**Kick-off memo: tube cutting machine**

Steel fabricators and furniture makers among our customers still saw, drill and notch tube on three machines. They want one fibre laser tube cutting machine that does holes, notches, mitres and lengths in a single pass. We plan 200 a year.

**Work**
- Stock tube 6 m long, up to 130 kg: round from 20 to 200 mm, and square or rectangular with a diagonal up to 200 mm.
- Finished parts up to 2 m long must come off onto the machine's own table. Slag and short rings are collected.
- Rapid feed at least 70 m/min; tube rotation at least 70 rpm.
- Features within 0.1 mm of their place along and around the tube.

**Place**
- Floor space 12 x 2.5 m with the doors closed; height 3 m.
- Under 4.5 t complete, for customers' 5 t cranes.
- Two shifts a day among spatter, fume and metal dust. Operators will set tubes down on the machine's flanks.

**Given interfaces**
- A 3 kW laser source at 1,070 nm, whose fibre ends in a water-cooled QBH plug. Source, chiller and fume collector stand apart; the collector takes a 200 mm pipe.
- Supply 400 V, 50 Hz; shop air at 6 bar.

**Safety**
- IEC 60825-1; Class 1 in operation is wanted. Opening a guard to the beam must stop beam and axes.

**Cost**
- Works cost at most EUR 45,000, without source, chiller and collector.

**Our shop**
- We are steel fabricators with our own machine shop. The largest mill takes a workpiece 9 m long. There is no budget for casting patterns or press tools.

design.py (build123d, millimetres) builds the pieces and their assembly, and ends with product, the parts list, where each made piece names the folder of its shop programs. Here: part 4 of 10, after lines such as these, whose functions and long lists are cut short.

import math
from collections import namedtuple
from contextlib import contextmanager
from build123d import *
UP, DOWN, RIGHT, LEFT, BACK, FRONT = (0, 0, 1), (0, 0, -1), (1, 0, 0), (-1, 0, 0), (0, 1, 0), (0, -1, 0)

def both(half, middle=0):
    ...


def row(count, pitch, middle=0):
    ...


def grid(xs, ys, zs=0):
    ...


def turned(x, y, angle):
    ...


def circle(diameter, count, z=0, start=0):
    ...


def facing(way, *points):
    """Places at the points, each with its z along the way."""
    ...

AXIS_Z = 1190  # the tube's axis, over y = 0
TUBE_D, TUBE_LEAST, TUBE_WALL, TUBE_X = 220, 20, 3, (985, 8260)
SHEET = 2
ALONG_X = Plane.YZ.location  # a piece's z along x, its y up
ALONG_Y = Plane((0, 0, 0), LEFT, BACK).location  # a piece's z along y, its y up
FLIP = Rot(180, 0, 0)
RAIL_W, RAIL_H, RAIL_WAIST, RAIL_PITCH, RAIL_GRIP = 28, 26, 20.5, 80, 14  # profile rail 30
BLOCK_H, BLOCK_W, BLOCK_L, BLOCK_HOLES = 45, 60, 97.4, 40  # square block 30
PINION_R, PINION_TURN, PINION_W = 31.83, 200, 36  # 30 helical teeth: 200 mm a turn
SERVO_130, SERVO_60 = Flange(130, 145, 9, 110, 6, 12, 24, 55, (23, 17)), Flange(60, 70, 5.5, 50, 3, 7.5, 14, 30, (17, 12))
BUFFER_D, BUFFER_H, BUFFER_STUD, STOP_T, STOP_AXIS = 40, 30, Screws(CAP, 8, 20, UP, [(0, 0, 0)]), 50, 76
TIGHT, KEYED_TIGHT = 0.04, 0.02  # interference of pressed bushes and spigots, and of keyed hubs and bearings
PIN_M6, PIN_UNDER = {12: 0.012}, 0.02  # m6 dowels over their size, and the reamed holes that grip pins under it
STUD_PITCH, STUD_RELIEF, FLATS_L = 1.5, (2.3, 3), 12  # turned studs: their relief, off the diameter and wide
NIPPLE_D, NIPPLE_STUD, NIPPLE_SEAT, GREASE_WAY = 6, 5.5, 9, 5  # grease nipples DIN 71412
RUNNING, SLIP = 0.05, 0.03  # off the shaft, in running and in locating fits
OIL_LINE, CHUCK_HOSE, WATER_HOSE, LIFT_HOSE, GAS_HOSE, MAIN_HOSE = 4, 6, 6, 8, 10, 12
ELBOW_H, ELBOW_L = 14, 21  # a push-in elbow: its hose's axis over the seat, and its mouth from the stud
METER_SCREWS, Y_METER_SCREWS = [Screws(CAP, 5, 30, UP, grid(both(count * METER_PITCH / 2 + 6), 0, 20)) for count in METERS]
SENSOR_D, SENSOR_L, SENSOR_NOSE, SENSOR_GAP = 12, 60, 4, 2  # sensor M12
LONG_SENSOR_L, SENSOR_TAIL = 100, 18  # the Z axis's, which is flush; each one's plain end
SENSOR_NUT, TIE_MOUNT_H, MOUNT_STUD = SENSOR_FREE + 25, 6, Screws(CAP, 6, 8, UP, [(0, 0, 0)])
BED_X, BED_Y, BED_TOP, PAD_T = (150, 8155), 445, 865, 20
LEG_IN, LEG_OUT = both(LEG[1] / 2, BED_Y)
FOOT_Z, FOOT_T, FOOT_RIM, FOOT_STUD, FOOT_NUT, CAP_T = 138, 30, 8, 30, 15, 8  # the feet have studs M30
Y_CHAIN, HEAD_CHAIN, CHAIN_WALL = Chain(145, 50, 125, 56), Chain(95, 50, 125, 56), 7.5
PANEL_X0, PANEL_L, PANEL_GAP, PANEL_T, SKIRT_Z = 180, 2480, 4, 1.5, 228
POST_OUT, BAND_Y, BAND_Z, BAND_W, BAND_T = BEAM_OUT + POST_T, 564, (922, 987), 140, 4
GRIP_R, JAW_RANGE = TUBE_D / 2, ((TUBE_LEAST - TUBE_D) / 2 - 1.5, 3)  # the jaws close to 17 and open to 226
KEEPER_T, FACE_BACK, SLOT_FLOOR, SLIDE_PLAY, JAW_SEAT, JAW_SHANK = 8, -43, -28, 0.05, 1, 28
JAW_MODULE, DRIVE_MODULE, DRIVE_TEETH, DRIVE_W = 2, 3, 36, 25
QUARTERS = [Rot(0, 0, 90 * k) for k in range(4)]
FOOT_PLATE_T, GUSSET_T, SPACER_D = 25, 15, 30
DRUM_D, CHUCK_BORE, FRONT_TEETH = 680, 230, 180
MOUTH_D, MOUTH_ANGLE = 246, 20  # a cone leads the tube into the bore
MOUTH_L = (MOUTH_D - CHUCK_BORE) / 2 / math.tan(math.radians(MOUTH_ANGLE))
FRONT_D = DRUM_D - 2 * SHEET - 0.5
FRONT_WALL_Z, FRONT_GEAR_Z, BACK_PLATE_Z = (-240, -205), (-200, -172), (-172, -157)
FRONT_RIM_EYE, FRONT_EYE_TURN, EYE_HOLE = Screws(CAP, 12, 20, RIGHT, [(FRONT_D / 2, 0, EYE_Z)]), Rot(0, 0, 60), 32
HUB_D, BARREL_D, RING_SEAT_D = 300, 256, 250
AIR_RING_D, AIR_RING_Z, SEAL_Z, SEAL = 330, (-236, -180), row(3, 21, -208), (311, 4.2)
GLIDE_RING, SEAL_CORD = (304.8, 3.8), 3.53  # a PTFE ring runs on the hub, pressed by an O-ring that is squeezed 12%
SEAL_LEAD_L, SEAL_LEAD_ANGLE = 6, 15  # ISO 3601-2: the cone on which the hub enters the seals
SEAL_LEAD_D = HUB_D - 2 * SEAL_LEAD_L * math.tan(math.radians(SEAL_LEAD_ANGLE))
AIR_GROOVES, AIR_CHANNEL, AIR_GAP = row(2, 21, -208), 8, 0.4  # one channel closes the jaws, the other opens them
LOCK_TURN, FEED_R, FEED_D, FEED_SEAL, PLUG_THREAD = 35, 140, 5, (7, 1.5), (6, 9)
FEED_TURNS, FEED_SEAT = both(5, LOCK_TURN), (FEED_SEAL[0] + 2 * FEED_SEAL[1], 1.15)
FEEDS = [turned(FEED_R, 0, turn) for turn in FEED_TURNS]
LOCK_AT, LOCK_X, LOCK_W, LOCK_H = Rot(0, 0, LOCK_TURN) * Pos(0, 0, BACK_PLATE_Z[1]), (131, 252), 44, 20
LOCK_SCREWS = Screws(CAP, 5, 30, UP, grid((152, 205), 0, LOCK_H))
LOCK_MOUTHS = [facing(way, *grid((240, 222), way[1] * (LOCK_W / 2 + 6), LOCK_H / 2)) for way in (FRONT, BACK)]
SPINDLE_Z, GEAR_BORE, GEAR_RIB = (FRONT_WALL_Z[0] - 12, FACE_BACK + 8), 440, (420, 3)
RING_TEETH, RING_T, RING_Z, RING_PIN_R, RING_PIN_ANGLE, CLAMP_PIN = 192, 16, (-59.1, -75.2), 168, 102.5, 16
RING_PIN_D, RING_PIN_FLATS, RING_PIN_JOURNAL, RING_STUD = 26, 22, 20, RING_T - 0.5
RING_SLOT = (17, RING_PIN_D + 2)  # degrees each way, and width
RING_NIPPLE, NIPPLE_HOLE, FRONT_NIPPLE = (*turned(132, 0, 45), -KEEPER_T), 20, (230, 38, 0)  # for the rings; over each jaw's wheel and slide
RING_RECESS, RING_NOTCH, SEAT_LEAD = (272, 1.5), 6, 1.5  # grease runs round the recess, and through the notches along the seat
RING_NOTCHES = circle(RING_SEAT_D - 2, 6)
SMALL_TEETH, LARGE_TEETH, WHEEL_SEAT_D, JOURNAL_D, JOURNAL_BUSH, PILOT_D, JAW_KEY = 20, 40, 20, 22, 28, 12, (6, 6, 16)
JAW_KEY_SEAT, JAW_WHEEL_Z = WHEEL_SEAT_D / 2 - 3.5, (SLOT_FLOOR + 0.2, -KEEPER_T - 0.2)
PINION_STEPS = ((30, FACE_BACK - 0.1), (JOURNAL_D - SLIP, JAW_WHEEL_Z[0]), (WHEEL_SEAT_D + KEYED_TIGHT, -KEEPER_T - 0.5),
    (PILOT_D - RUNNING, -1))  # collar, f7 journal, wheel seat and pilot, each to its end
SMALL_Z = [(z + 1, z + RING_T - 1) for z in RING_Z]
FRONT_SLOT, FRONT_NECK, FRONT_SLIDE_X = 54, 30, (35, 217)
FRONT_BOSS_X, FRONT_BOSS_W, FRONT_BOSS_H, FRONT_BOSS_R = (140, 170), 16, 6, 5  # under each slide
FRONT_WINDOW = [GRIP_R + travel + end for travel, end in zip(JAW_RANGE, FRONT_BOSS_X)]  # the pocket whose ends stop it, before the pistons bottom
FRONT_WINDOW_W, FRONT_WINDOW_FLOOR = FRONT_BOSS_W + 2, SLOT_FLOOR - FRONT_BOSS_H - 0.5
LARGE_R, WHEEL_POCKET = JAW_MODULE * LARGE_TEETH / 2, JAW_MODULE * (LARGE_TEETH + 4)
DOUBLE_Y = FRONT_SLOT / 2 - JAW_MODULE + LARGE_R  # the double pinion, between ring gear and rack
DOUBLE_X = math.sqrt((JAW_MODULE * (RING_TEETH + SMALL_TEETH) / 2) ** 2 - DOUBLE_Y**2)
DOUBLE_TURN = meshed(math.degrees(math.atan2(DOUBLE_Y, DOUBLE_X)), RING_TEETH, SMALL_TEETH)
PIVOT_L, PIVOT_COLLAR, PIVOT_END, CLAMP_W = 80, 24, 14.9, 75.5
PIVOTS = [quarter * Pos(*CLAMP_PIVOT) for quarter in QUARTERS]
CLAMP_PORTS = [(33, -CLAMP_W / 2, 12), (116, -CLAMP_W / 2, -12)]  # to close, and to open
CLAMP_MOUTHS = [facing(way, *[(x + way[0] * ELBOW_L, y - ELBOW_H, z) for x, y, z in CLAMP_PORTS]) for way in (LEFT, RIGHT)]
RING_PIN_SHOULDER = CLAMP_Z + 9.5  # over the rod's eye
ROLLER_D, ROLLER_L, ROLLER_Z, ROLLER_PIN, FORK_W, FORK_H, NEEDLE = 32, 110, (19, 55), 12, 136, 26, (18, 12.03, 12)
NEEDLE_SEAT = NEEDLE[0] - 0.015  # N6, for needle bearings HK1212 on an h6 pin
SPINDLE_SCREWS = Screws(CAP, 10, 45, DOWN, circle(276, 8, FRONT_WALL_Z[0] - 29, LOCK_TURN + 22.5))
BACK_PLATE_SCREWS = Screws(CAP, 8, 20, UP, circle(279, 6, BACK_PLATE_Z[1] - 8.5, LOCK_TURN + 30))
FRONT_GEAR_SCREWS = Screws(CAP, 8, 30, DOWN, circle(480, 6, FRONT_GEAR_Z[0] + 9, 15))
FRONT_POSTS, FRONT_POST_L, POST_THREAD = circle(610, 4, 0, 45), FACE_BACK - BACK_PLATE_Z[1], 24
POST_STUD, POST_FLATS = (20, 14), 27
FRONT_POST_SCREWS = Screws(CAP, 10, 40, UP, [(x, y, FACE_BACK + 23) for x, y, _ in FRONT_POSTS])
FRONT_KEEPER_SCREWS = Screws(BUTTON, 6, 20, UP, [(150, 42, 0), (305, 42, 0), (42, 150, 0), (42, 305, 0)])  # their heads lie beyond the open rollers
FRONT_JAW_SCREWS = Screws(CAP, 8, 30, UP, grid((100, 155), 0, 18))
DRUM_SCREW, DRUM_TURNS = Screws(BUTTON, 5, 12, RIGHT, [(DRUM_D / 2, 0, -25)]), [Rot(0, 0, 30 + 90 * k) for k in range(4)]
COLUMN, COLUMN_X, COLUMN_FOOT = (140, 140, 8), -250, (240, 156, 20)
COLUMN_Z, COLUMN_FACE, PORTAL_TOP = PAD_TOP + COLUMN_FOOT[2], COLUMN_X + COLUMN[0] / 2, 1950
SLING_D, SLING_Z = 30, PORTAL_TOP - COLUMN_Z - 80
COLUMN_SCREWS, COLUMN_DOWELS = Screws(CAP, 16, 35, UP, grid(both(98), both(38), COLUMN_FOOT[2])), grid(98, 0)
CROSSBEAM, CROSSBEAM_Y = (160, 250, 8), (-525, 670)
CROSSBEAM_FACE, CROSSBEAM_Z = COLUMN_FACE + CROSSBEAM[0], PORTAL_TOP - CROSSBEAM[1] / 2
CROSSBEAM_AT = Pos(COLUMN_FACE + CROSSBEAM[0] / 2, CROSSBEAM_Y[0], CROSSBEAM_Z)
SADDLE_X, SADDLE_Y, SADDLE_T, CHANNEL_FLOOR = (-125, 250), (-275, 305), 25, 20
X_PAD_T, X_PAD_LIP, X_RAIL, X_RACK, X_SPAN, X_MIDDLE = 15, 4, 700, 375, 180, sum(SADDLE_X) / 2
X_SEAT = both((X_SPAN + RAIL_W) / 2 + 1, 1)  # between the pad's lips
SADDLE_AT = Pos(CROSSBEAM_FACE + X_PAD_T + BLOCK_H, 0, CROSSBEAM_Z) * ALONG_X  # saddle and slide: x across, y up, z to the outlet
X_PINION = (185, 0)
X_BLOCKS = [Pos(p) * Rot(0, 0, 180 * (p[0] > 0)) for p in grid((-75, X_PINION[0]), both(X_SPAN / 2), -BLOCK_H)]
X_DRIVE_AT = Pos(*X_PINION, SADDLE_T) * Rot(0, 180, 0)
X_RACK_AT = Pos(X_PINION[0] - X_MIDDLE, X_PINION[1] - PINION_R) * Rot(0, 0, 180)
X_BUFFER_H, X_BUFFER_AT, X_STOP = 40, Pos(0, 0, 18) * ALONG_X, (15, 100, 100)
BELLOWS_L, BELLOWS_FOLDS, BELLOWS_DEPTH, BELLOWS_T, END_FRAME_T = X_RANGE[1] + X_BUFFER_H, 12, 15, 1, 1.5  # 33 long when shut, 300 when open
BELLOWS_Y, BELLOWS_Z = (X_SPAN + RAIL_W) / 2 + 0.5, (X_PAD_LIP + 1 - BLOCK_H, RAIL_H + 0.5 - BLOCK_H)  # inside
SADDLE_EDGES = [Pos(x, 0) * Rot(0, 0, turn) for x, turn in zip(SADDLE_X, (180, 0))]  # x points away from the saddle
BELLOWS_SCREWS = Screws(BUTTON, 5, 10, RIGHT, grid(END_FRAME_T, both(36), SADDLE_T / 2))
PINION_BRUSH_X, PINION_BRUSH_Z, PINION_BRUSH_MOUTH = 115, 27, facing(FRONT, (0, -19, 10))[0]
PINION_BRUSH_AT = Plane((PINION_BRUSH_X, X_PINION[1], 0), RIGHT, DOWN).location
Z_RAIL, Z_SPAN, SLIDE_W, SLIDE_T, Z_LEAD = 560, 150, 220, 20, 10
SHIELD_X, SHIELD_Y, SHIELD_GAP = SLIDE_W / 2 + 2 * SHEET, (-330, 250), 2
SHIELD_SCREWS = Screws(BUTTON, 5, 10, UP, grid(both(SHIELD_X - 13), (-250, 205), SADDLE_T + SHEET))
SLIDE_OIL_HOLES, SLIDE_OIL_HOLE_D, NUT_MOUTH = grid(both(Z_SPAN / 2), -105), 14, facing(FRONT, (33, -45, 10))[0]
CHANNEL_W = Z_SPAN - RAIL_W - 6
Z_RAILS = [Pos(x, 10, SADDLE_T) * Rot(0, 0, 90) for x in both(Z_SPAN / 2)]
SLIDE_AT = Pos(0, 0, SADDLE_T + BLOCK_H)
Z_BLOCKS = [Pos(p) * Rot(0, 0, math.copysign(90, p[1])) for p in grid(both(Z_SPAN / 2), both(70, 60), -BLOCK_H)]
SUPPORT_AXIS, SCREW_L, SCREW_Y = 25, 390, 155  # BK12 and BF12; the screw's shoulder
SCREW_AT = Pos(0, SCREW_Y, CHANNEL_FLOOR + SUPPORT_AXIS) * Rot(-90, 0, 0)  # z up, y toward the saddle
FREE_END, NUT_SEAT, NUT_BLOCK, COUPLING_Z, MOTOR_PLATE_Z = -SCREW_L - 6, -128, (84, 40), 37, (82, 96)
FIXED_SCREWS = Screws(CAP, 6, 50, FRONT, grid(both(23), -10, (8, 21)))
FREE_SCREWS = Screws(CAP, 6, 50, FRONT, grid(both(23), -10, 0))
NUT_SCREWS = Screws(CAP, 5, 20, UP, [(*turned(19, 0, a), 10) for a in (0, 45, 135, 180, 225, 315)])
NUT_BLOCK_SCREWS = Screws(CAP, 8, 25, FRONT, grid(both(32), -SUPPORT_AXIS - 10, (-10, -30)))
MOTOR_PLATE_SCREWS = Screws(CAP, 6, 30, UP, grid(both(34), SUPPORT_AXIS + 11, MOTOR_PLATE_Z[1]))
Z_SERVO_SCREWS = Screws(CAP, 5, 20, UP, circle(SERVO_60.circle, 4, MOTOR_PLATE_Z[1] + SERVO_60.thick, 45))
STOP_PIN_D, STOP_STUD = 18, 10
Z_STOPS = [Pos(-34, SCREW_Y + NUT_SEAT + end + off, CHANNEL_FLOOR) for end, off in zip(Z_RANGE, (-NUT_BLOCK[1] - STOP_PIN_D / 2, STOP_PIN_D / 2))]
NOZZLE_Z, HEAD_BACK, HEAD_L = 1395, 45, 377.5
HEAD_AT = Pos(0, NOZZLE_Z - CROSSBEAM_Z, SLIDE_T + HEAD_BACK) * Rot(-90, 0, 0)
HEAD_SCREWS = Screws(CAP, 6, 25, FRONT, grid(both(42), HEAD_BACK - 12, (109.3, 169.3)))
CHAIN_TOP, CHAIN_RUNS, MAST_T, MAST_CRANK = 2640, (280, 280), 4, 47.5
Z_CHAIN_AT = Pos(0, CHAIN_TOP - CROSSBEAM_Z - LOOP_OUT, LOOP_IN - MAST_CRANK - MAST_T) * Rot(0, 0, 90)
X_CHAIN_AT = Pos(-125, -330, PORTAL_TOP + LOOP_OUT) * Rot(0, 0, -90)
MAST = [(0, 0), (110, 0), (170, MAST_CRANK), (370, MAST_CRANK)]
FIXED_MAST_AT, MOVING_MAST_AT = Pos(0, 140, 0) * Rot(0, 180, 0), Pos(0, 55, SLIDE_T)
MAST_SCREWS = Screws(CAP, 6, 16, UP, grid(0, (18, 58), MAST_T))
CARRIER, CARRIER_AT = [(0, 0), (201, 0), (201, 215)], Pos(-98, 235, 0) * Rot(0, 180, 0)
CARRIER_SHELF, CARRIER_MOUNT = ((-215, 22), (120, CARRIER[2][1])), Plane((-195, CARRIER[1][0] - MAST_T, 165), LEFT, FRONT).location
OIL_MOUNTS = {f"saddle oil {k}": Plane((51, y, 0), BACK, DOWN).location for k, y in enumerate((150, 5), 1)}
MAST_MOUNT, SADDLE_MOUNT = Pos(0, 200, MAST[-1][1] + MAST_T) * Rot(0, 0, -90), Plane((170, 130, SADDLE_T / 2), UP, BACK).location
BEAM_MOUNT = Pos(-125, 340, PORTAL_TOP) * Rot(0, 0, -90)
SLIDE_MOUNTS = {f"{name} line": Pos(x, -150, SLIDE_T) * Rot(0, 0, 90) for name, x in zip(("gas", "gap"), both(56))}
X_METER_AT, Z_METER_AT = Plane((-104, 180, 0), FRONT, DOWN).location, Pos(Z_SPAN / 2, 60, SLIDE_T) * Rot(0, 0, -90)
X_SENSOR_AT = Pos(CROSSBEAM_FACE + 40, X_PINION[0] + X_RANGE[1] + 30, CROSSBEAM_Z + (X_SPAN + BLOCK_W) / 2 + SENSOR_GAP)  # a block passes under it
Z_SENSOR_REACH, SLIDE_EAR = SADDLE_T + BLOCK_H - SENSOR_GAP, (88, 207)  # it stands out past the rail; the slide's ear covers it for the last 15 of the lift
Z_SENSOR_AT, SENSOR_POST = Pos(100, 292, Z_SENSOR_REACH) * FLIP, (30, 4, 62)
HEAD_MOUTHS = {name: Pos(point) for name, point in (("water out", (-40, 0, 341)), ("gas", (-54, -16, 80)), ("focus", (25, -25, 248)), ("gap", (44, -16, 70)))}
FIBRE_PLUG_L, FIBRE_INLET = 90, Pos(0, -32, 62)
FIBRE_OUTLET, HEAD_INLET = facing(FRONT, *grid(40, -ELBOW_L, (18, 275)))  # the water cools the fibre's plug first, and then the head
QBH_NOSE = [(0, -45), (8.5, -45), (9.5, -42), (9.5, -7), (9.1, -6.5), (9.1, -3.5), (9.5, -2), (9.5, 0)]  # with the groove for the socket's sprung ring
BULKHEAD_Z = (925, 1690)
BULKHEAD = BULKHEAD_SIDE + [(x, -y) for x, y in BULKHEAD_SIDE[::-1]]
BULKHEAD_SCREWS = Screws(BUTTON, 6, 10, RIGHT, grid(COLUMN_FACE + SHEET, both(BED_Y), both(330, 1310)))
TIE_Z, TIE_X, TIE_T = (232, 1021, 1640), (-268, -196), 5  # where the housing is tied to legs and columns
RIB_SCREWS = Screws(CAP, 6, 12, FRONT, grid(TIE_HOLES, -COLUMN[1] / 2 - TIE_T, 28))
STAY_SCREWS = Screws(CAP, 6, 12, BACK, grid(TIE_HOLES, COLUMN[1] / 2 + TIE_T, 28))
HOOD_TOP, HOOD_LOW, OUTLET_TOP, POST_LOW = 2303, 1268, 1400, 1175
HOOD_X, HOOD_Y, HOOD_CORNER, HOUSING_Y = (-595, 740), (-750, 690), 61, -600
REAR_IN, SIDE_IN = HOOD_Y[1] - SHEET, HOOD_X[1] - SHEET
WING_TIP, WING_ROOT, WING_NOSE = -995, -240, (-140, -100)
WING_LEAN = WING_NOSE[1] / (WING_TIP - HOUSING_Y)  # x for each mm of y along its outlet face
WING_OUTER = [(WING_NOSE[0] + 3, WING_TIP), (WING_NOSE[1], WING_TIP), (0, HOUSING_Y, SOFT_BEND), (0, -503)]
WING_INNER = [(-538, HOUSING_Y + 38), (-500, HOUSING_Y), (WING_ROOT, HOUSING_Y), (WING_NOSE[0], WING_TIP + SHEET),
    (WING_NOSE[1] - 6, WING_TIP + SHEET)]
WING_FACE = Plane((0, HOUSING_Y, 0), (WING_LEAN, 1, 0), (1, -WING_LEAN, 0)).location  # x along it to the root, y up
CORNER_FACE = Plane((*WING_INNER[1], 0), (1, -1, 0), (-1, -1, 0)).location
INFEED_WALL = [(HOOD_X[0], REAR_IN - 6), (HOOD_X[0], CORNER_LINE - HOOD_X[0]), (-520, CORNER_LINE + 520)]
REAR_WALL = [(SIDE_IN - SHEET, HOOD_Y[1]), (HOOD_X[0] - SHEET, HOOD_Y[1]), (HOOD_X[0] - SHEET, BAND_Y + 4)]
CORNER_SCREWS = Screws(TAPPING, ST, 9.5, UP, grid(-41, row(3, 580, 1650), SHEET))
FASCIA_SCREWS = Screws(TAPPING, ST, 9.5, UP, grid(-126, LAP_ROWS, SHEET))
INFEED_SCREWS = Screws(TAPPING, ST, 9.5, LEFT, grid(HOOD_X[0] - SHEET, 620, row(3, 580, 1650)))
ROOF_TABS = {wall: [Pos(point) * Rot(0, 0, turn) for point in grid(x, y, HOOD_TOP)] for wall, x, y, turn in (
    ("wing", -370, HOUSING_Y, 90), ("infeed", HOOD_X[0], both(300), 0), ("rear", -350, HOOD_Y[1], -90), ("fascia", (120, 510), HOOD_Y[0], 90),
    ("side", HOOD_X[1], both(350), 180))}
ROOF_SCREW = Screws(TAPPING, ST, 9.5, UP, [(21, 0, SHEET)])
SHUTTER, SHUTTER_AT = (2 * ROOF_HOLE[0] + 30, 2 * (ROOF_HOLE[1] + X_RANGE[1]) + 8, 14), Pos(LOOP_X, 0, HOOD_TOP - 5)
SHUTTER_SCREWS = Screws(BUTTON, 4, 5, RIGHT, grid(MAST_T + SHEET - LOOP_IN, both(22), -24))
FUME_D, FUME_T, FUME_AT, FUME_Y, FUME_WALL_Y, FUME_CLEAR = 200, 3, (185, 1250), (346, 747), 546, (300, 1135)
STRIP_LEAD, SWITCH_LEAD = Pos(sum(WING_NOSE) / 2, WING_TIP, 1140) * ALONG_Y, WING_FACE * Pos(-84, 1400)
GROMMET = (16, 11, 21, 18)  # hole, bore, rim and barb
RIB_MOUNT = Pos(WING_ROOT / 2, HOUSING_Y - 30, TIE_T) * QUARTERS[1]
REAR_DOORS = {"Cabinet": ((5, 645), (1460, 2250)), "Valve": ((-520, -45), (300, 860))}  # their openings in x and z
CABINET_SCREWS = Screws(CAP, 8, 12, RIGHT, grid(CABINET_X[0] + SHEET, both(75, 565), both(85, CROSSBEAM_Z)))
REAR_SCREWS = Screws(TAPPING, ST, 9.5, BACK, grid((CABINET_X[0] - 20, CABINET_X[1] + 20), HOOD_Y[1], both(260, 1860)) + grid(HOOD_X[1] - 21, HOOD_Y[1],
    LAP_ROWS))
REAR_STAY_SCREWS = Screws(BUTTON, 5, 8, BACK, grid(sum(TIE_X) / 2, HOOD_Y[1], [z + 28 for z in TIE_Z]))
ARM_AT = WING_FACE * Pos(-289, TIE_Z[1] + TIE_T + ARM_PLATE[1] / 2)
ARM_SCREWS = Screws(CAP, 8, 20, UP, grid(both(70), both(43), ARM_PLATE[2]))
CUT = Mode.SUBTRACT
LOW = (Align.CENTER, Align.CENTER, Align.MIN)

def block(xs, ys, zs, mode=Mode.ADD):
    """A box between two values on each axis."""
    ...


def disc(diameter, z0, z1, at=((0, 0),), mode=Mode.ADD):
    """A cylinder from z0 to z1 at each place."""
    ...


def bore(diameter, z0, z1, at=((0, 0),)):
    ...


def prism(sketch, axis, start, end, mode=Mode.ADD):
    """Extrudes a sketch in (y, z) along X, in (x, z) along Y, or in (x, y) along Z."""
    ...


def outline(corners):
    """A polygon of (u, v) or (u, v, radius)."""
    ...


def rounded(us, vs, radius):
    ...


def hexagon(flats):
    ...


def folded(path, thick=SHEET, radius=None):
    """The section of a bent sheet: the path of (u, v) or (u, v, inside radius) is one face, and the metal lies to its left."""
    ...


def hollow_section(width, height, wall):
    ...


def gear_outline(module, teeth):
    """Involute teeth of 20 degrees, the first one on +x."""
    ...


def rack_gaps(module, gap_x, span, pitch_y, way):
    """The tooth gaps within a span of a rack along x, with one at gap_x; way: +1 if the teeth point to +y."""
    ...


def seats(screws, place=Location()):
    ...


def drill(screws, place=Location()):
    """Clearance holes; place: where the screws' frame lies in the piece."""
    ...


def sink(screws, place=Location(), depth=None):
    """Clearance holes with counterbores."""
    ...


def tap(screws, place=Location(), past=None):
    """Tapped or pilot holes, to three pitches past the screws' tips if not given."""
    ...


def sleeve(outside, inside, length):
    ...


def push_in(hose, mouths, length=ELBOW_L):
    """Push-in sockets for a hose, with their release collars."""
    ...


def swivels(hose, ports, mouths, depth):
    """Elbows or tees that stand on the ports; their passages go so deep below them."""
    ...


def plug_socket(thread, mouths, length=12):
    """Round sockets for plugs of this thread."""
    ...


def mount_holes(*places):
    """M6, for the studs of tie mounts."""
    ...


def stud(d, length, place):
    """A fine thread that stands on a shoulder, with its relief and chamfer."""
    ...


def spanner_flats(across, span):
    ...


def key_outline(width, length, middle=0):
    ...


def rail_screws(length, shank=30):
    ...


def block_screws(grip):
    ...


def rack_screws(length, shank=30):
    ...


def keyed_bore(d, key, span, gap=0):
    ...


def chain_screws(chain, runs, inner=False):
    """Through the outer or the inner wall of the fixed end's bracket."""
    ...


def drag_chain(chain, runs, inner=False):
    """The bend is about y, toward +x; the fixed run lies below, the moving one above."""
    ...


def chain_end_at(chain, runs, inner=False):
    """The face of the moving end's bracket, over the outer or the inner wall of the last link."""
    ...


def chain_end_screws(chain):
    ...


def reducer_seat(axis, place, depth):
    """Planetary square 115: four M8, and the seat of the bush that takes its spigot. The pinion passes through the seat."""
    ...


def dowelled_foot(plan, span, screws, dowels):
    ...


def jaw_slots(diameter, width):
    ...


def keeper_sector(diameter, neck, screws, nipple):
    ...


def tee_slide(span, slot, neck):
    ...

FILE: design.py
def make_air_plug():
    with BuildPart() as plug:
        disc(PLUG_THREAD[0], -6, 0)
        prism(hexagon(3), "Z", -3, 0, CUT)
    return plug.part


def make_rotary_seal():
    with BuildPart() as seal:
        disc(GLIDE_RING[0], *both(GLIDE_RING[1] / 2))
        bore(HUB_D, *both(GLIDE_RING[1] / 2))
        Torus((GLIDE_RING[0] + SEAL[0]) / 4, SEAL_CORD / 2)
    return seal.part


def make_feed_seal():
    with BuildPart() as ring:
        Torus(sum(FEED_SEAL) / 2, FEED_SEAL[1] / 2)
    return ring.part


def make_lock_valve():  # it keeps the jaws shut if the air fails; the air ring feeds it all the while that they grip
    with BuildPart() as valve:
        prism(rounded(LOCK_X, both(LOCK_W / 2), 3), "Z", 0, LOCK_H)
        for mouths in LOCK_MOUTHS:
            push_in(CHUCK_HOSE, mouths, LOCK_W / 2 + 6)
        for turn, mouth in zip(FEED_TURNS, LOCK_MOUTHS[0]):
            x, y = turned(FEED_R, 0, turn - LOCK_TURN)
            bore(FEED_D, 0, 5, [(x, y)])
            bore(4, x, mouth.position.X, facing(RIGHT, (0, y, 4)))
            bore(FEED_D, 1.5, LOCK_H / 2, [(mouth.position.X, y)])
        drill(LOCK_SCREWS)
    return valve.part


def make_front_spindle():
    with BuildPart() as spindle:
        disc(HUB_D, FRONT_WALL_Z[0] + SEAL_LEAD_L, BACK_PLATE_Z[0])
        with Locations((0, 0, FRONT_WALL_Z[0])):
            Cone(SEAL_LEAD_D / 2, HUB_D / 2, SEAL_LEAD_L, align=LOW)  # leads into the seals
        disc(RING_SEAT_D - RUNNING, *SPINDLE_Z)  # its ends centre bearing and faceplate
        ends = spindle.edges().filter_by(GeomType.CIRCLE).sort_by(Axis.Z)
        chamfer([ends[0], ends[-1]], 1)
        disc(BARREL_D - RUNNING, BACK_PLATE_Z[0], RING_Z[1] - 0.1)
        bore(CHUCK_BORE, *SPINDLE_Z)
        with Locations((0, 0, SPINDLE_Z[0])):
            Cone(MOUTH_D / 2, CHUCK_BORE / 2, MOUTH_L, align=LOW, mode=CUT)
        tap(SPINDLE_SCREWS)
        tap(BACK_PLATE_SCREWS)
        for turn, z, feed in zip(FEED_TURNS, AIR_GROOVES, FEEDS):  # air from each channel to the back plate
            bore(4, FEED_R, HUB_D / 2 + 1, [Rot(0, 0, turn) * Pos(0, 0, z) * ALONG_X])
            bore(FEED_D, z - 3, BACK_PLATE_Z[0], [feed])
    return spindle.part


def make_front_gear():
    with BuildPart() as gear:
        prism(gear_outline(DRIVE_MODULE, FRONT_TEETH), "Z", *FRONT_GEAR_Z)
        bore(GEAR_BORE, *FRONT_GEAR_Z)
        sink(FRONT_GEAR_SCREWS)
    return gear.part


def make_back_plate():
    with BuildPart() as plate:
        disc(FRONT_D, *BACK_PLATE_Z)
        disc(GEAR_BORE - RUNNING, BACK_PLATE_Z[0] - GEAR_RIB[1], BACK_PLATE_Z[0])  # centres the gear
        bore(GEAR_RIB[0], BACK_PLATE_Z[0] - GEAR_RIB[1], BACK_PLATE_Z[0])
        bore(BARREL_D, *BACK_PLATE_Z)
        sink(BACK_PLATE_SCREWS)
        bore(POST_STUD[0], *BACK_PLATE_Z, FRONT_POSTS)  # M20 x 1.5
        tap(FRONT_GEAR_SCREWS, past=10)
        bore(CLAMP_PIN, *BACK_PLATE_Z, PIVOTS)
        bore(FEED_D - 0.5, *BACK_PLATE_Z, FEEDS)
        bore(FEED_SEAT[0], BACK_PLATE_Z[0], BACK_PLATE_Z[0] + FEED_SEAT[1], FEEDS)
        tap(LOCK_SCREWS, LOCK_AT, 10)
    return plate.part


def make_front_post():
    with BuildPart() as post:
        disc(SPACER_D, 0, FRONT_POST_L)
        spanner_flats(POST_FLATS, (FRONT_POST_L - FLATS_L, FRONT_POST_L))
        bore(FRONT_POST_SCREWS.d, FRONT_POST_L - POST_THREAD, FRONT_POST_L)
        stud(*POST_STUD, FLIP)
    return post.part


def make_clamp_cylinder():  # along x from its pivot
    with BuildPart() as body:
        prism(rounded(both(CLAMP_W / 2), both(CLAMP_W / 2), 9), "X", 25, 124)
        disc(2 * CLAMP_PIN, *both(PIVOT_L / 2 - 0.1))
        block((0, 25), both(CLAMP_PIN), both(30))
        bore(CLAMP_PIN, *both(PIVOT_L / 2))
        bore(63, 40, 106, [ALONG_X])
        bore(16.1, 106, 124, [ALONG_X])
        swivels(CHUCK_HOSE, facing(FRONT, *CLAMP_PORTS), CLAMP_MOUTHS[0] + CLAMP_MOUTHS[1], 20)  # G1/8
        for x, _, z in CLAMP_PORTS:
            bore(4, x, 70, facing(RIGHT, (0, -21, z)))
    return body.part


def make_clamp_piston():  # from its eye
    with BuildPart() as rod:
        disc(16, -112, -9, [ALONG_X])
        disc(62.9, -127, -111, [ALONG_X])
        disc(30, *both(9))
        bore(CLAMP_PIN + 0.1, *both(9))
    return rod.part


def make_pivot_pin():  # it bears in back plate and faceplate, and is shut in between gear and faceplate
    with BuildPart() as pivot:
        disc(CLAMP_PIN - RUNNING, -PIVOT_END, FRONT_POST_L + PIVOT_END)
        chamfer(pivot.edges().filter_by(GeomType.CIRCLE), 1)
        disc(PIVOT_COLLAR, PIVOT_L, FRONT_POST_L - 0.1)
    return pivot.part


def slotted_ring():
    with BuildPart() as ring:
        prism(gear_outline(JAW_MODULE, RING_TEETH), "Z", 0, RING_T)
        bore(RING_SEAT_D, 0, RING_T)
        bore(CLAMP_PIN, 0, RING_T, circle(2 * RING_PIN_R, 2, 0, RING_PIN_ANGLE))  # M16 x 1.5
        with BuildSketch():  # the other ring's pins pass here
            for turn in both(90, RING_PIN_ANGLE):
                SlotArc(Edge.make_circle(RING_PIN_R, start_angle=turn - RING_SLOT[0], end_angle=turn + RING_SLOT[0]), RING_SLOT[1])
        extrude(amount=RING_T, mode=CUT)
    return ring.part


def make_ring_gear():
    with BuildPart() as ring:
        add(slotted_ring())
        bore(RING_RECESS[0], RING_T - RING_RECESS[1], RING_T)
        bore(RING_NOTCH, 0, RING_T, RING_NOTCHES)
    return ring.part


def ring_pin(pair):
    """It is screwed into its ring, and its shoulder takes the cylinder's moment."""
    with BuildPart() as pin:
        disc(CLAMP_PIN - RUNNING, RING_PIN_SHOULDER - RING_PIN_JOURNAL, RING_PIN_SHOULDER)
        chamfer(pin.edges().sort_by(Axis.Z)[0], 1)
        disc(RING_PIN_D, RING_PIN_SHOULDER, RING_Z[pair])
        spanner_flats(RING_PIN_FLATS, (RING_PIN_SHOULDER, RING_PIN_SHOULDER + FLATS_L))
        stud(CLAMP_PIN, RING_STUD, Pos(0, 0, RING_Z[pair]))
    return pin.part


def make_long_ring_pin():
    return ring_pin(0)


def make_short_ring_pin():
    return ring_pin(1)


def pinion_shaft(pair):
    with BuildPart() as shaft:
        prism(gear_outline(JAW_MODULE, SMALL_TEETH), "Z", *SMALL_Z[pair])
        for d, end in PINION_STEPS:
            disc(d, SMALL_Z[pair][0], end)
        prism(key_outline(JAW_KEY[0], JAW_KEY[2], sum(JAW_WHEEL_Z) / 2), "X", JAW_KEY_SEAT, WHEEL_SEAT_D, CUT)  # keyed shaft 20
    return shaft.part


def make_short_pinion():
    return pinion_shaft(0)


def make_long_pinion():
    return pinion_shaft(1)


def make_pinion_bush():
    return sleeve(JOURNAL_BUSH + TIGHT, JOURNAL_D, SLOT_FLOOR - FACE_BACK)  # H7 inside, when pressed in on its mandrel


def make_jaw_wheel():
    with BuildPart() as wheel:
        prism(gear_outline(JAW_MODULE, LARGE_TEETH), "Z", *JAW_WHEEL_Z)
        keyed_bore(WHEEL_SEAT_D, JAW_KEY[0], JAW_WHEEL_Z)  # keyed hub 20
    return wheel.part

def make_front_faceplate():
    pinions = [q * Pos(DOUBLE_X, DOUBLE_Y) for q in QUARTERS]
    with BuildPart() as plate:
        disc(FRONT_D, FACE_BACK, -KEEPER_T)
        bore(CHUCK_BORE, FACE_BACK, 0)
        bore(RING_SEAT_D, FACE_BACK, SPINDLE_Z[1] + 0.5)
        chamfer(plate.edges().filter_by(GeomType.CIRCLE).group_by(Axis.Z)[0].sort_by(SortBy.RADIUS)[0], SEAT_LEAD)
        jaw_slots(FRONT_D, FRONT_SLOT)
        for quarter in QUARTERS:
            prism(quarter * rounded(FRONT_WINDOW, both(FRONT_WINDOW_W / 2), FRONT_BOSS_R), "Z", FRONT_WINDOW_FLOOR, 0, CUT)
        bore(WHEEL_POCKET, SLOT_FLOOR, 0, pinions)
        bore(JOURNAL_BUSH, FACE_BACK, 0, pinions)
        bore(CLAMP_PIN, FACE_BACK, 0, PIVOTS)
        sink(FRONT_POST_SCREWS)
        bore(GREASE_WAY, FACE_BACK, 0, [RING_NIPPLE])
        bore(NIPPLE_D, -NIPPLE_SEAT, 0, [RING_NIPPLE])
        tap(FRONT_RIM_EYE, FRONT_EYE_TURN)
        for quarter, turn in zip(QUARTERS, DRUM_TURNS):
            tap(FRONT_KEEPER_SCREWS, quarter)
            tap(DRUM_SCREW, turn)
    return plate.part


def make_front_keeper():
    with BuildPart() as keeper:
        keeper_sector(FRONT_D, FRONT_NECK, FRONT_KEEPER_SCREWS, FRONT_NIPPLE)
        bore(NIPPLE_HOLE, 0, KEEPER_T, [RING_NIPPLE])
        bore(CHUCK_BORE, -KEEPER_T, 0)
        bore(PILOT_D, -KEEPER_T, 0, [(DOUBLE_X, DOUBLE_Y)])
    return keeper.part


def front_slide_blank():  # x from the line on which the jaw grips
    with BuildPart() as slide:
        tee_slide(FRONT_SLIDE_X, FRONT_SLOT, FRONT_NECK)
        prism(rounded(FRONT_BOSS_X, both(FRONT_BOSS_W / 2), FRONT_BOSS_R), "Z", SLOT_FLOOR - FRONT_BOSS_H, SLOT_FLOOR + 1)
        tap(FRONT_JAW_SCREWS)
    return slide.part


def front_slide_gaps():
    mesh = DOUBLE_X - GRIP_R
    return rack_gaps(JAW_MODULE, mesh + LARGE_R * math.radians(DOUBLE_TURN + 90), (mesh - 20, mesh - JAW_RANGE[0] + 22), DOUBLE_Y - LARGE_R, 1)


def make_front_slide():
    with BuildPart() as slide:
        add(front_slide_blank())
        prism(front_slide_gaps(), "Z", SLOT_FLOOR, 0, CUT)
    return slide.part


def roller_jaw(pair):
    """The two pairs stand at different heights, so that their rollers cross on a small tube."""
    low, high = both(FORK_H / 2, ROLLER_Z[pair])
    side = [(4, FORK_W / 2, 3), (52, FORK_W / 2, 8), (72, FRONT_NECK / 2, 12), (172, FRONT_NECK / 2, 3)]
    with BuildPart() as jaw:
        prism(outline(side + [(x, -y, r) for x, y, r in side[::-1]]), "Z", JAW_SEAT, high)
        block((0, 82), both(FORK_W), (0, low), CUT)
        block((115, 180), both(FORK_W), (JAW_SHANK, high + 1), CUT)
        prism(rounded((-20, ROLLER_D + 9), both(ROLLER_L / 2 + 0.2), 9), "Z", 0, high, CUT)
        bore(ROLLER_PIN - PIN_UNDER, *both(FORK_W / 2), [Pos(ROLLER_D / 2, 0, ROLLER_Z[pair]) * ALONG_Y])
        sink(FRONT_JAW_SCREWS, depth=high)
    return jaw.part


def make_low_jaw():
    return roller_jaw(0)


def make_high_jaw():
    return roller_jaw(1)


def make_jaw_roller():
    with BuildPart() as roller:
        disc(ROLLER_D, *both(ROLLER_L / 2))
        chamfer(roller.edges().filter_by(GeomType.CIRCLE), 1)
        bore(NEEDLE_SEAT, *both(ROLLER_L / 2))  # the needle bearings are pressed in flush
    return roller.part


def make_needle_bearing():
    return sleeve(*NEEDLE)


def make_chuck_drum():
    with BuildPart() as drum:
        disc(DRUM_D, BACK_PLATE_Z[0], 0)
        bore(DRUM_D - 2 * SHEET, BACK_PLATE_Z[0], 0)
        for turn in DRUM_TURNS:
            drill(DRUM_SCREW, turn)
        bore(EYE_HOLE, *both(2 * SHEET), seats(FRONT_RIM_EYE, FRONT_EYE_TURN))
    return drum.part


# ---- Portal and head
def make_column_foot(underside=0):
    length, width, thick = COLUMN_FOOT
    return dowelled_foot(rounded(both(length / 2), both(width / 2), 8), (underside, thick), COLUMN_SCREWS, COLUMN_DOWELS)


def make_column():
    with BuildPart() as column:
        prism(hollow_section(*COLUMN), "Z", 0, PORTAL_TOP - COLUMN_Z)
        for z in TIE_Z[1:]:
            for screws in (RIB_SCREWS, STAY_SCREWS):
                tap(screws, Pos(-COLUMN_X, 0, z - COLUMN_Z))
        tap(BULKHEAD_SCREWS, Pos(-COLUMN_X, -BED_Y, -COLUMN_Z))
        bore(SLING_D, *both(COLUMN[1]), [Pos(0, 0, SLING_Z) * ALONG_Y])  # for a lifting bar
    return column.part


def make_crossbeam():
    with BuildPart() as beam:
        prism(hollow_section(*CROSSBEAM), "Y", 0, CROSSBEAM_Y[1] - CROSSBEAM_Y[0])
        tap(chain_screws(HEAD_CHAIN, CHAIN_RUNS), CROSSBEAM_AT.inverse() * X_CHAIN_AT, CROSSBEAM[2])
        tap(CABINET_SCREWS, CROSSBEAM_AT.inverse())
        mount_holes(CROSSBEAM_AT.inverse() * BEAM_MOUNT)
    return beam.part


def tube_cap(section):
    width, height, wall = section
    with BuildPart() as cap:
        prism(rounded(both((width - wall) / 2), both((height - wall) / 2), 1.5 * wall), "Z", 0, CAP_T)
        bore(10, 0, CAP_T)  # a vent for the furnace
    return cap.part


def make_column_cap():
    return tube_cap(COLUMN)


def make_crossbeam_cap():
    return tube_cap(CROSSBEAM)


def make_sensor_post():  # from the seat of the sensor's nut
    (width, thick, reach), foot = SENSOR_POST, PORTAL_TOP - X_SENSOR_AT.position.Z - SENSOR_NUT
    with BuildPart() as post:
        prism(folded([(width / 2, 0), (-reach, 0), (-reach, foot)], thick), "Y", *both(width / 2))
        bore(SENSOR_D, -thick, 0)  # M12 x 1
    return post.part


def make_cross_stop():  # from the saddle's back
    (thick, width, height), foot = X_STOP, -BLOCK_H - X_PAD_T
    with BuildPart() as stop:
        block((-thick, 0), both(width / 2), (foot, foot + height))
        bore(8, -thick, 0, [X_BUFFER_AT])
        tap(BELLOWS_SCREWS, past=thick)
    return stop.part


def make_way_bellows():  # pleated cloth on guide frames that slide on the rails, between two steel end frames
    half, (hem, top) = BELLOWS_L / 2 - END_FRAME_T, BELLOWS_Z
    pleats = [(x, k % 2 * (BELLOWS_DEPTH - BELLOWS_T)) for k, x in enumerate(row(2 * BELLOWS_FOLDS + 1, half / BELLOWS_FOLDS), 1)]
    outside, opening = both(BELLOWS_Y + BELLOWS_DEPTH), both(BELLOWS_Y)
    with BuildPart() as bellows:
        for skin, mode in ((BELLOWS_T, Mode.ADD), (0, CUT)):
            with BuildPart(mode=mode):
                prism(outline([(half, hem), (-half, hem), *[(x, top + rise + skin) for x, rise in pleats]]), "Y", *outside)
                prism(outline([(s * x, s * (BELLOWS_Y + rise + skin)) for s in (-1, 1) for x, rise in pleats]), "Z", hem, 0, Mode.INTERSECT)
        for x, _ in pleats[2:-1:2]:
            block(both(BELLOWS_T / 2, x), outside, (hem, top + BELLOWS_DEPTH))
        for end in QUARTERS[::2]:
            with Locations(end):
                block((-BELLOWS_L / 2, -half), outside, (hem, SADDLE_T - 3))
            drill(BELLOWS_SCREWS, end * Pos(-BELLOWS_L / 2, 0))
        block(both(BELLOWS_L / 2), opening, BELLOWS_Z, CUT)
        block(both(BELLOWS_L / 2), both(BUFFER_D / 2 + 5), (top + BELLOWS_DEPTH, SADDLE_T), CUT)  # the buffer meets the saddle here
    return bellows.part


def make_pinion_brush():
    with BuildPart() as brush:
        block(both(7), both(7), (0, PINION_BRUSH_Z + 7))
        disc(MOUNT_STUD.d, -MOUNT_STUD.length, 0)
        disc(10, 0, X_PINION[0] - PINION_R - PINION_BRUSH_X, facing(RIGHT, (0, 0, PINION_BRUSH_Z)))  # the felt wipes the pinion's teeth
        push_in(OIL_LINE, [PINION_BRUSH_MOUTH])
    return brush.part


def make_cross_pad():
    with BuildPart() as pad:
        block(both(X_RAIL / 2), both(X_SPAN / 2 + 22), (-X_PAD_T, X_PAD_LIP))
        block(both(X_RAIL / 2), X_SEAT, (0, X_PAD_LIP), CUT)  # rail bed 30; the lower rail lies on its lip, and both close under the bellows
        for y in both(X_SPAN / 2):
            tap(rail_screws(X_RAIL, 25), Pos(0, y), X_PAD_T)
        tap(rack_screws(X_RACK, 25), X_RACK_AT, X_PAD_T)
    return pad.part


def make_saddle():
    (left, right), (low, high), notch = SADDLE_X, SADDLE_Y, SCREW_Y + MOTOR_PLATE_Z[0]
    corners = [(left, low, 8), (-left, low, 8), (-left, -130, 20), (right, -130, 8), (right, 130, 8), (-left, 130, 20), (-left, high, 8)]
    with BuildPart() as saddle:
        prism(outline(corners + [(50, high), (50, notch, 7), (-50, notch, 7), (-50, high), (left, high, 8)]), "Z", 0, SADDLE_T)
        block(both(CHANNEL_W / 2), SADDLE_Y, (CHANNEL_FLOOR, SADDLE_T), CUT)
        for place in X_BLOCKS:
            sink(block_screws(11), place)
        for place in Z_RAILS:
            tap(rail_screws(Z_RAIL), place, SADDLE_T)
        reducer_seat("X", X_DRIVE_AT, SADDLE_T)
        tap(FIXED_SCREWS, SCREW_AT, SADDLE_T)
        tap(FREE_SCREWS, SCREW_AT * Pos(0, 0, FREE_END), SADDLE_T)
        tap(MOTOR_PLATE_SCREWS, SCREW_AT)
        bore(STOP_STUD, -CHANNEL_FLOOR, 0, Z_STOPS)
        for place in (FIXED_MAST_AT, CARRIER_AT):
            tap(MAST_SCREWS, place, SADDLE_T)
        tap(METER_SCREWS, X_METER_AT, SADDLE_T)
        tap(SHIELD_SCREWS)
        for edge in SADDLE_EDGES:
            tap(BELLOWS_SCREWS, edge)
        bore(SENSOR_D, 0, LONG_SENSOR_L, [Z_SENSOR_AT])  # M12 x 1
        mount_holes(SADDLE_MOUNT)
        bore(MOUNT_STUD.d, -SADDLE_T, 0, [*OIL_MOUNTS.values(), PINION_BRUSH_AT])
    return saddle.part


def make_way_shield():  # a tray round the Z rails and the ball screw, whose lid is the head slide
    (low, high), floor, rim = SHIELD_Y, SADDLE_T, SADDLE_T + BLOCK_H - SHIELD_GAP
    side = [(SHIELD_X, floor), (SHIELD_X, rim + SLIDE_T)]
    with BuildPart() as shield:
        prism(folded([(-x, z) for x, z in side[::-1]] + side), "Y", low + 2.5 * SHEET, high)
        prism(folded([(low, rim), (low, floor), (0, floor)]), "X", *both(SHIELD_X - 2.5 * SHEET))
        prism(rounded(both((Z_SPAN + RAIL_W) / 2 + SHIELD_GAP), SADDLE_Y, 3), "Z", floor, floor + SHEET, CUT)
        drill(SHIELD_SCREWS)
    return shield.part


def make_head_slide():
    side = [(SLIDE_W / 2, NOZZLE_Z - CROSSBEAM_Z + 92, 8), (SLIDE_W / 2, 180, 8), (44, 180), (44, 130, 8)]
    nut_at = SLIDE_AT.inverse() * SCREW_AT * Pos(0, 0, NUT_SEAT)
    ear = [(SLIDE_W / 2, SLIDE_EAR[1], 3), (*SLIDE_EAR, 3), (SLIDE_EAR[0], side[1][1], 8)]
    with BuildPart() as slide:
        prism(outline(side[:1] + ear + side[2:] + [(-p[0], *p[1:]) for p in side[::-1]]), "Z", 0, SLIDE_T)
        for place in Z_BLOCKS:
            sink(block_screws(11), place)
        sink(NUT_BLOCK_SCREWS, nut_at)
        bore(SLIDE_OIL_HOLE_D, *both(SLIDE_T), [*SLIDE_OIL_HOLES, nut_at * NUT_MOUTH])  # for the oil lines
        tap(HEAD_SCREWS, HEAD_AT, SLIDE_T)
        tap(MAST_SCREWS, MOVING_MAST_AT, SLIDE_T)
        tap(METER_SCREWS, Z_METER_AT, SLIDE_T)
        mount_holes(*SLIDE_MOUNTS.values())
    return slide.part


def make_ball_screw():
    with BuildPart() as spindle:
        disc(16, -SCREW_L, 0)
        disc(12, 0, 36)  # screw end 12
        disc(10, -SCREW_L - 11, 51)
    return spindle.part


def make_ball_nut():
    with BuildPart() as nut:
        disc(48, 0, 10)
        block(both(24), both(20), (0, 10), Mode.INTERSECT)
        disc(28, -47, 0)
        bore(16.1, -47, 10)
        x, y, z = NUT_MOUTH.position  # the elbow in the flange's oil hole
        disc(6, 20, x, facing(RIGHT, (0, 0, 5)))
        block(both(6, x), both(6), (1, z + 6))
        push_in(OIL_LINE, [NUT_MOUTH], -y)
        drill(NUT_SCREWS)
    return nut.part


def make_nut_housing():
    with BuildPart() as housing:
        block(both(NUT_BLOCK[0] / 2), (-SUPPORT_AXIS, SUPPORT_AXIS - 4), (-NUT_BLOCK[1], 0))
        bore(28, -NUT_BLOCK[1], 0)  # nut housing 16
        tap(NUT_SCREWS)
        tap(NUT_BLOCK_SCREWS)
    return housing.part


def screw_support(z0, z1, screws):
    block(both(30), (-10, SUPPORT_AXIS), (z0, z1))
    block(both(17.5), (-18, SUPPORT_AXIS), (z0, z1))
    drill(screws)


def make_fixed_support():
    with BuildPart() as support:
        screw_support(2, 27, FIXED_SCREWS)
        block(both(17), both(17), (27, 32))
        bore(19.1, 0, 32)
        bore(23.1, 8, 21)
    return support.part


def make_fixed_support_ring():
    with BuildPart() as ring:
        disc(19, 0, 34)
        disc(23, 8.05, 20.95)
        bore(12, 0, 34)
    return ring.part


def make_free_support():
    with BuildPart() as support:
        screw_support(-10, 10, FREE_SCREWS)
        bore(26.06, -10, 10)
    return support.part


def make_free_support_bearing():
    return sleeve(26, 10 - KEYED_TIGHT, 8)


def make_coupling():
    with BuildPart() as coupling:
        disc(30, 0, 44)
        disc(40, 0, 14, grid(0, 0, (0, 30)))
        disc(38, -1, 1, grid(0, 0, row(4, 3.6, 22)))  # bellows
        bore(10, 0, 44)
        bore(SERVO_60.shaft, 15, 44)
    return coupling.part


def make_motor_plate():
    with BuildPart() as plate:
        prism(rounded(both(42), (-34, SUPPORT_AXIS + CHANNEL_FLOOR), 4), "Z", *MOTOR_PLATE_Z)
        bore(SERVO_60.spigot, *MOTOR_PLATE_Z)  # servo 60 input
        tap(Z_SERVO_SCREWS)
        drill(MOTOR_PLATE_SCREWS)
    return plate.part


def make_stop_pin():
    with BuildPart() as pin:
        disc(STOP_PIN_D, 0, 25)
        disc(STOP_STUD, -16, 0)
    return pin.part


def side_elbow(hose, mouth, way):
    """An elbow on a boss that stands out this way from the piece's middle. Gives the boss's level."""
    heel = (mouth * Pos(0, 0, -ELBOW_L)).position
    seat, reach = facing(way, heel - Vector(way) * ELBOW_H), heel.dot(Vector(way)) - ELBOW_H
    disc(hose + 6, -reach, 0, seat)
    swivels(hose, seat, [mouth], reach + 2)
    return heel.Z


def make_cutting_head():  # from the nozzle's tip; its back is toward +y
    with BuildPart() as head:
        revolve(Plane.XZ * outline([(0, 10), (14, 10), (14, 17), (21, 17), (21, 25), (19, 26), (24, 44), (0, 44)]), Axis.Z)  # ceramic, locking ring, sensor
        prism(rounded(both(34), both(34), 5), "Z", 44, 100)  # window drawer and gas ring
        prism(rounded(both(37), (-40, HEAD_BACK), 5), "Z", 100, 192)  # focusing lens and its motor
        prism(rounded(both(34), both(34), 8), "Z", 192, 236)
        disc(50, 236, 345)  # collimator
        revolve(Plane.XZ * outline([(0, 345), (26, 345), (26, 366), (16, 372), (16, HEAD_L), (0, HEAD_L)]), Axis.Z)  # QBH socket
        for x, y, z in HEAD_SCREWS.points:
            prism(rounded(both(10, x - math.copysign(2, x)), both(8, z), 6), "Y", y, HEAD_BACK)
        sink(HEAD_SCREWS, depth=80)
        block(both(28), (-38, -34), (74, 94))  # the drawer's front
        side_elbow(GAS_HOSE, HEAD_MOUTHS["gas"], LEFT)
        bore(4, side_elbow(WATER_HOSE, HEAD_INLET, RIGHT), side_elbow(WATER_HOSE, HEAD_MOUTHS["water out"], LEFT))  # the cooling jacket
        plug_socket(12, [HEAD_MOUTHS["focus"]])
        x, y, z = HEAD_MOUTHS["gap"].position
        block((0, x + 6), both(6, y), (z - 20, z - 8))
        disc(6.35, z - 8, z, [(x, y)])  # SMA
        bore(44, 52, 66)
        bore(11, 10, 66)
        revolve(Plane.XZ * Pos(0, HEAD_L) * outline([*QBH_NOSE, (0, 0)]), Axis.Z, mode=CUT)
    return head.part


def make_fibre_plug():  # QBH, from the socket's mouth
    with BuildPart() as plug:
        revolve(Plane.XZ * outline([*QBH_NOSE, (14, 0), (14, 55), (6, FIBRE_PLUG_L), (0, FIBRE_PLUG_L)]), Axis.Z)
        bore(4, side_elbow(WATER_HOSE, FIBRE_INLET, FRONT), side_elbow(WATER_HOSE, FIBRE_OUTLET, RIGHT))  # the cooling jacket
    return plug.part


def make_nozzle():
    with BuildPart() as nozzle:
        revolve(Plane.XZ * outline([(0.75, 0), (2, 0), (14, 7), (14, 10), (5.5, 10), (5.5, 15), (4, 15), (0.75, 1.5)]), Axis.Z)
    return nozzle.part


def make_head_chain(inner):
    return drag_chain(HEAD_CHAIN, CHAIN_RUNS, inner)


def make_chain_mast():
    with BuildPart() as mast:
        prism(folded(MAST, MAST_T), "X", *both(40))
        drill(MAST_SCREWS)
        tap(chain_screws(HEAD_CHAIN, CHAIN_RUNS, True), FIXED_MAST_AT.inverse() * Z_CHAIN_AT)
        tap(SHUTTER_SCREWS, (SADDLE_AT * FIXED_MAST_AT).inverse() * SHUTTER_AT)
        drill(chain_end_screws(HEAD_CHAIN), (SLIDE_AT * MOVING_MAST_AT).inverse() * Z_CHAIN_AT * chain_end_at(HEAD_CHAIN, CHAIN_RUNS, True))
        mount_holes(MAST_MOUNT)
    return mast.part


def make_chain_carrier():
    with BuildPart() as carrier:
        prism(folded(CARRIER, MAST_T), "X", *both(22))
        prism(rounded(*CARRIER_SHELF, 8), "Y", CARRIER[1][0] - MAST_T, CARRIER[1][0])
        drill(MAST_SCREWS)
        drill(chain_end_screws(HEAD_CHAIN), (SADDLE_AT * CARRIER_AT).inverse() * X_CHAIN_AT * chain_end_at(HEAD_CHAIN, CHAIN_RUNS))
        mount_holes(CARRIER_MOUNT)
    return carrier.part


def make_bulkhead():
    with BuildPart() as wall:
        prism(folded(BULKHEAD), "Z", *BULKHEAD_Z)
        bore(DRUM_D + 10, COLUMN_FACE, 0, [Pos(0, 0, AXIS_Z) * ALONG_X])
        drill(BULKHEAD_SCREWS)
    return wall.part


# ---- Housing and hood
def roof_tabs(wall):
    """Folded in from the wall's upper edge, between reliefs."""
    for place in ROOF_TABS[wall]:
        with Locations(place):
            block((0, SHEET), both(40 + SHEET), (-2.5 * SHEET, 0), CUT)
        extrude(place * (Plane.XZ * folded([(34, 0), (0, 0), (0, -10)])), 40, both=True)
        tap(ROOF_SCREW, place)


def make_wing_outer():
    with BuildPart() as wall:
        prism(folded(WING_OUTER), "Z", SKIRT_Z, HOOD_TOP)
        tap(FASCIA_SCREWS, WING_FACE)
        drill(ARM_SCREWS, ARM_AT)
        bore(40, -SHEET, 0, [ARM_AT])  # the console's cables
        for d, place in ((12, STRIP_LEAD), (GROMMET[0], SWITCH_LEAD)):
            bore(d, *both(2 * SHEET), [place])
    return wall.part


def make_wing_inner():
    with BuildPart() as wall:
        prism(folded(WING_INNER), "Z", SKIRT_Z, HOOD_TOP)
        tap(CORNER_SCREWS, CORNER_FACE)
        bore(12, 0, 3 * SHEET, [STRIP_LEAD])
        roof_tabs("wing")
    return wall.part


def make_wing_rib():
    nose, inset = WING_TIP + 15, SHEET + 0.1
    run = WING_LEAN * (HOUSING_Y - nose)
    with BuildPart() as rib:
        prism(outline([(WING_ROOT + inset, HOUSING_Y), (WING_ROOT + run + inset + 0.5, nose), (-run - inset, nose), (-inset - 1, HOUSING_Y - 4),
            (-inset - 1, HOUSING_Y + 40), (TIE_X[0], HOUSING_Y + 40), (TIE_X[0], HOUSING_Y + 6), (WING_ROOT + inset, HOUSING_Y + 6)]), "Z", 0, TIE_T)
        prism(folded([(HOUSING_Y + 30, 0), (-LEG_OUT, 0), (-LEG_OUT, 42)], TIE_T), "X", *TIE_X)
        drill(RIB_SCREWS, Pos(0, -BED_Y, 0))
        mount_holes(RIB_MOUNT)
    return rib.part


def make_light_strip():
    with BuildPart() as strip:
        prism(outline([(-20, 0), (-18, -14, 5), (18, -14, 5), (20, 0)]), "Z", 0, HOOD_TOP - SKIRT_Z)
    return strip.part


def make_wall_stay():
    with BuildPart() as stay:
        prism(folded([(LEG_OUT, 42), (LEG_OUT, 0), (REAR_IN, 0), (REAR_IN, 42)], TIE_T), "X", *TIE_X)
        drill(STAY_SCREWS, Pos(0, BED_Y, 0))
        tap(REAR_STAY_SCREWS, Pos(0, 0, -TIE_Z[0]))
    return stay.part


def make_infeed_wall():
    with BuildPart() as wall:
        prism(folded(INFEED_WALL), "Z", BAND_Z[1] + 5, HOOD_TOP)
        bore(TUBE_D + 60, 0, SHEET, [Pos(HOOD_X[0], 0, AXIS_Z) * ALONG_X])
        drill(CORNER_SCREWS, CORNER_FACE)
        tap(INFEED_SCREWS)
        roof_tabs("infeed")
    return wall.part


def make_rear_wall():
    with BuildPart() as wall:
        prism(folded(REAR_WALL), "Z", SKIRT_Z, HOOD_TOP)
        for xs, zs in (*REAR_DOORS.values(), ((0, 2 * HOOD_X[1]), (0, FUME_CLEAR[1] - 15))):
            prism(rounded(xs, zs, 6), "Y", REAR_IN, HOOD_Y[1], CUT)
        prism(folded([(2 * SHEET, BAND_Y + 8), (2 * SHEET, HOOD_Y[1]), (-10, HOOD_Y[1])]), "Z", SKIRT_Z, FUME_CLEAR[1] - 25)  # closes the valves' room
        bore(FUME_D + 2, REAR_IN, HOOD_Y[1], [Pos(FUME_AT[0], 0, FUME_AT[1]) * ALONG_Y])
        drill(REAR_SCREWS)
        drill(REAR_STAY_SCREWS)
        drill(INFEED_SCREWS)
        roof_tabs("rear")
    return wall.part
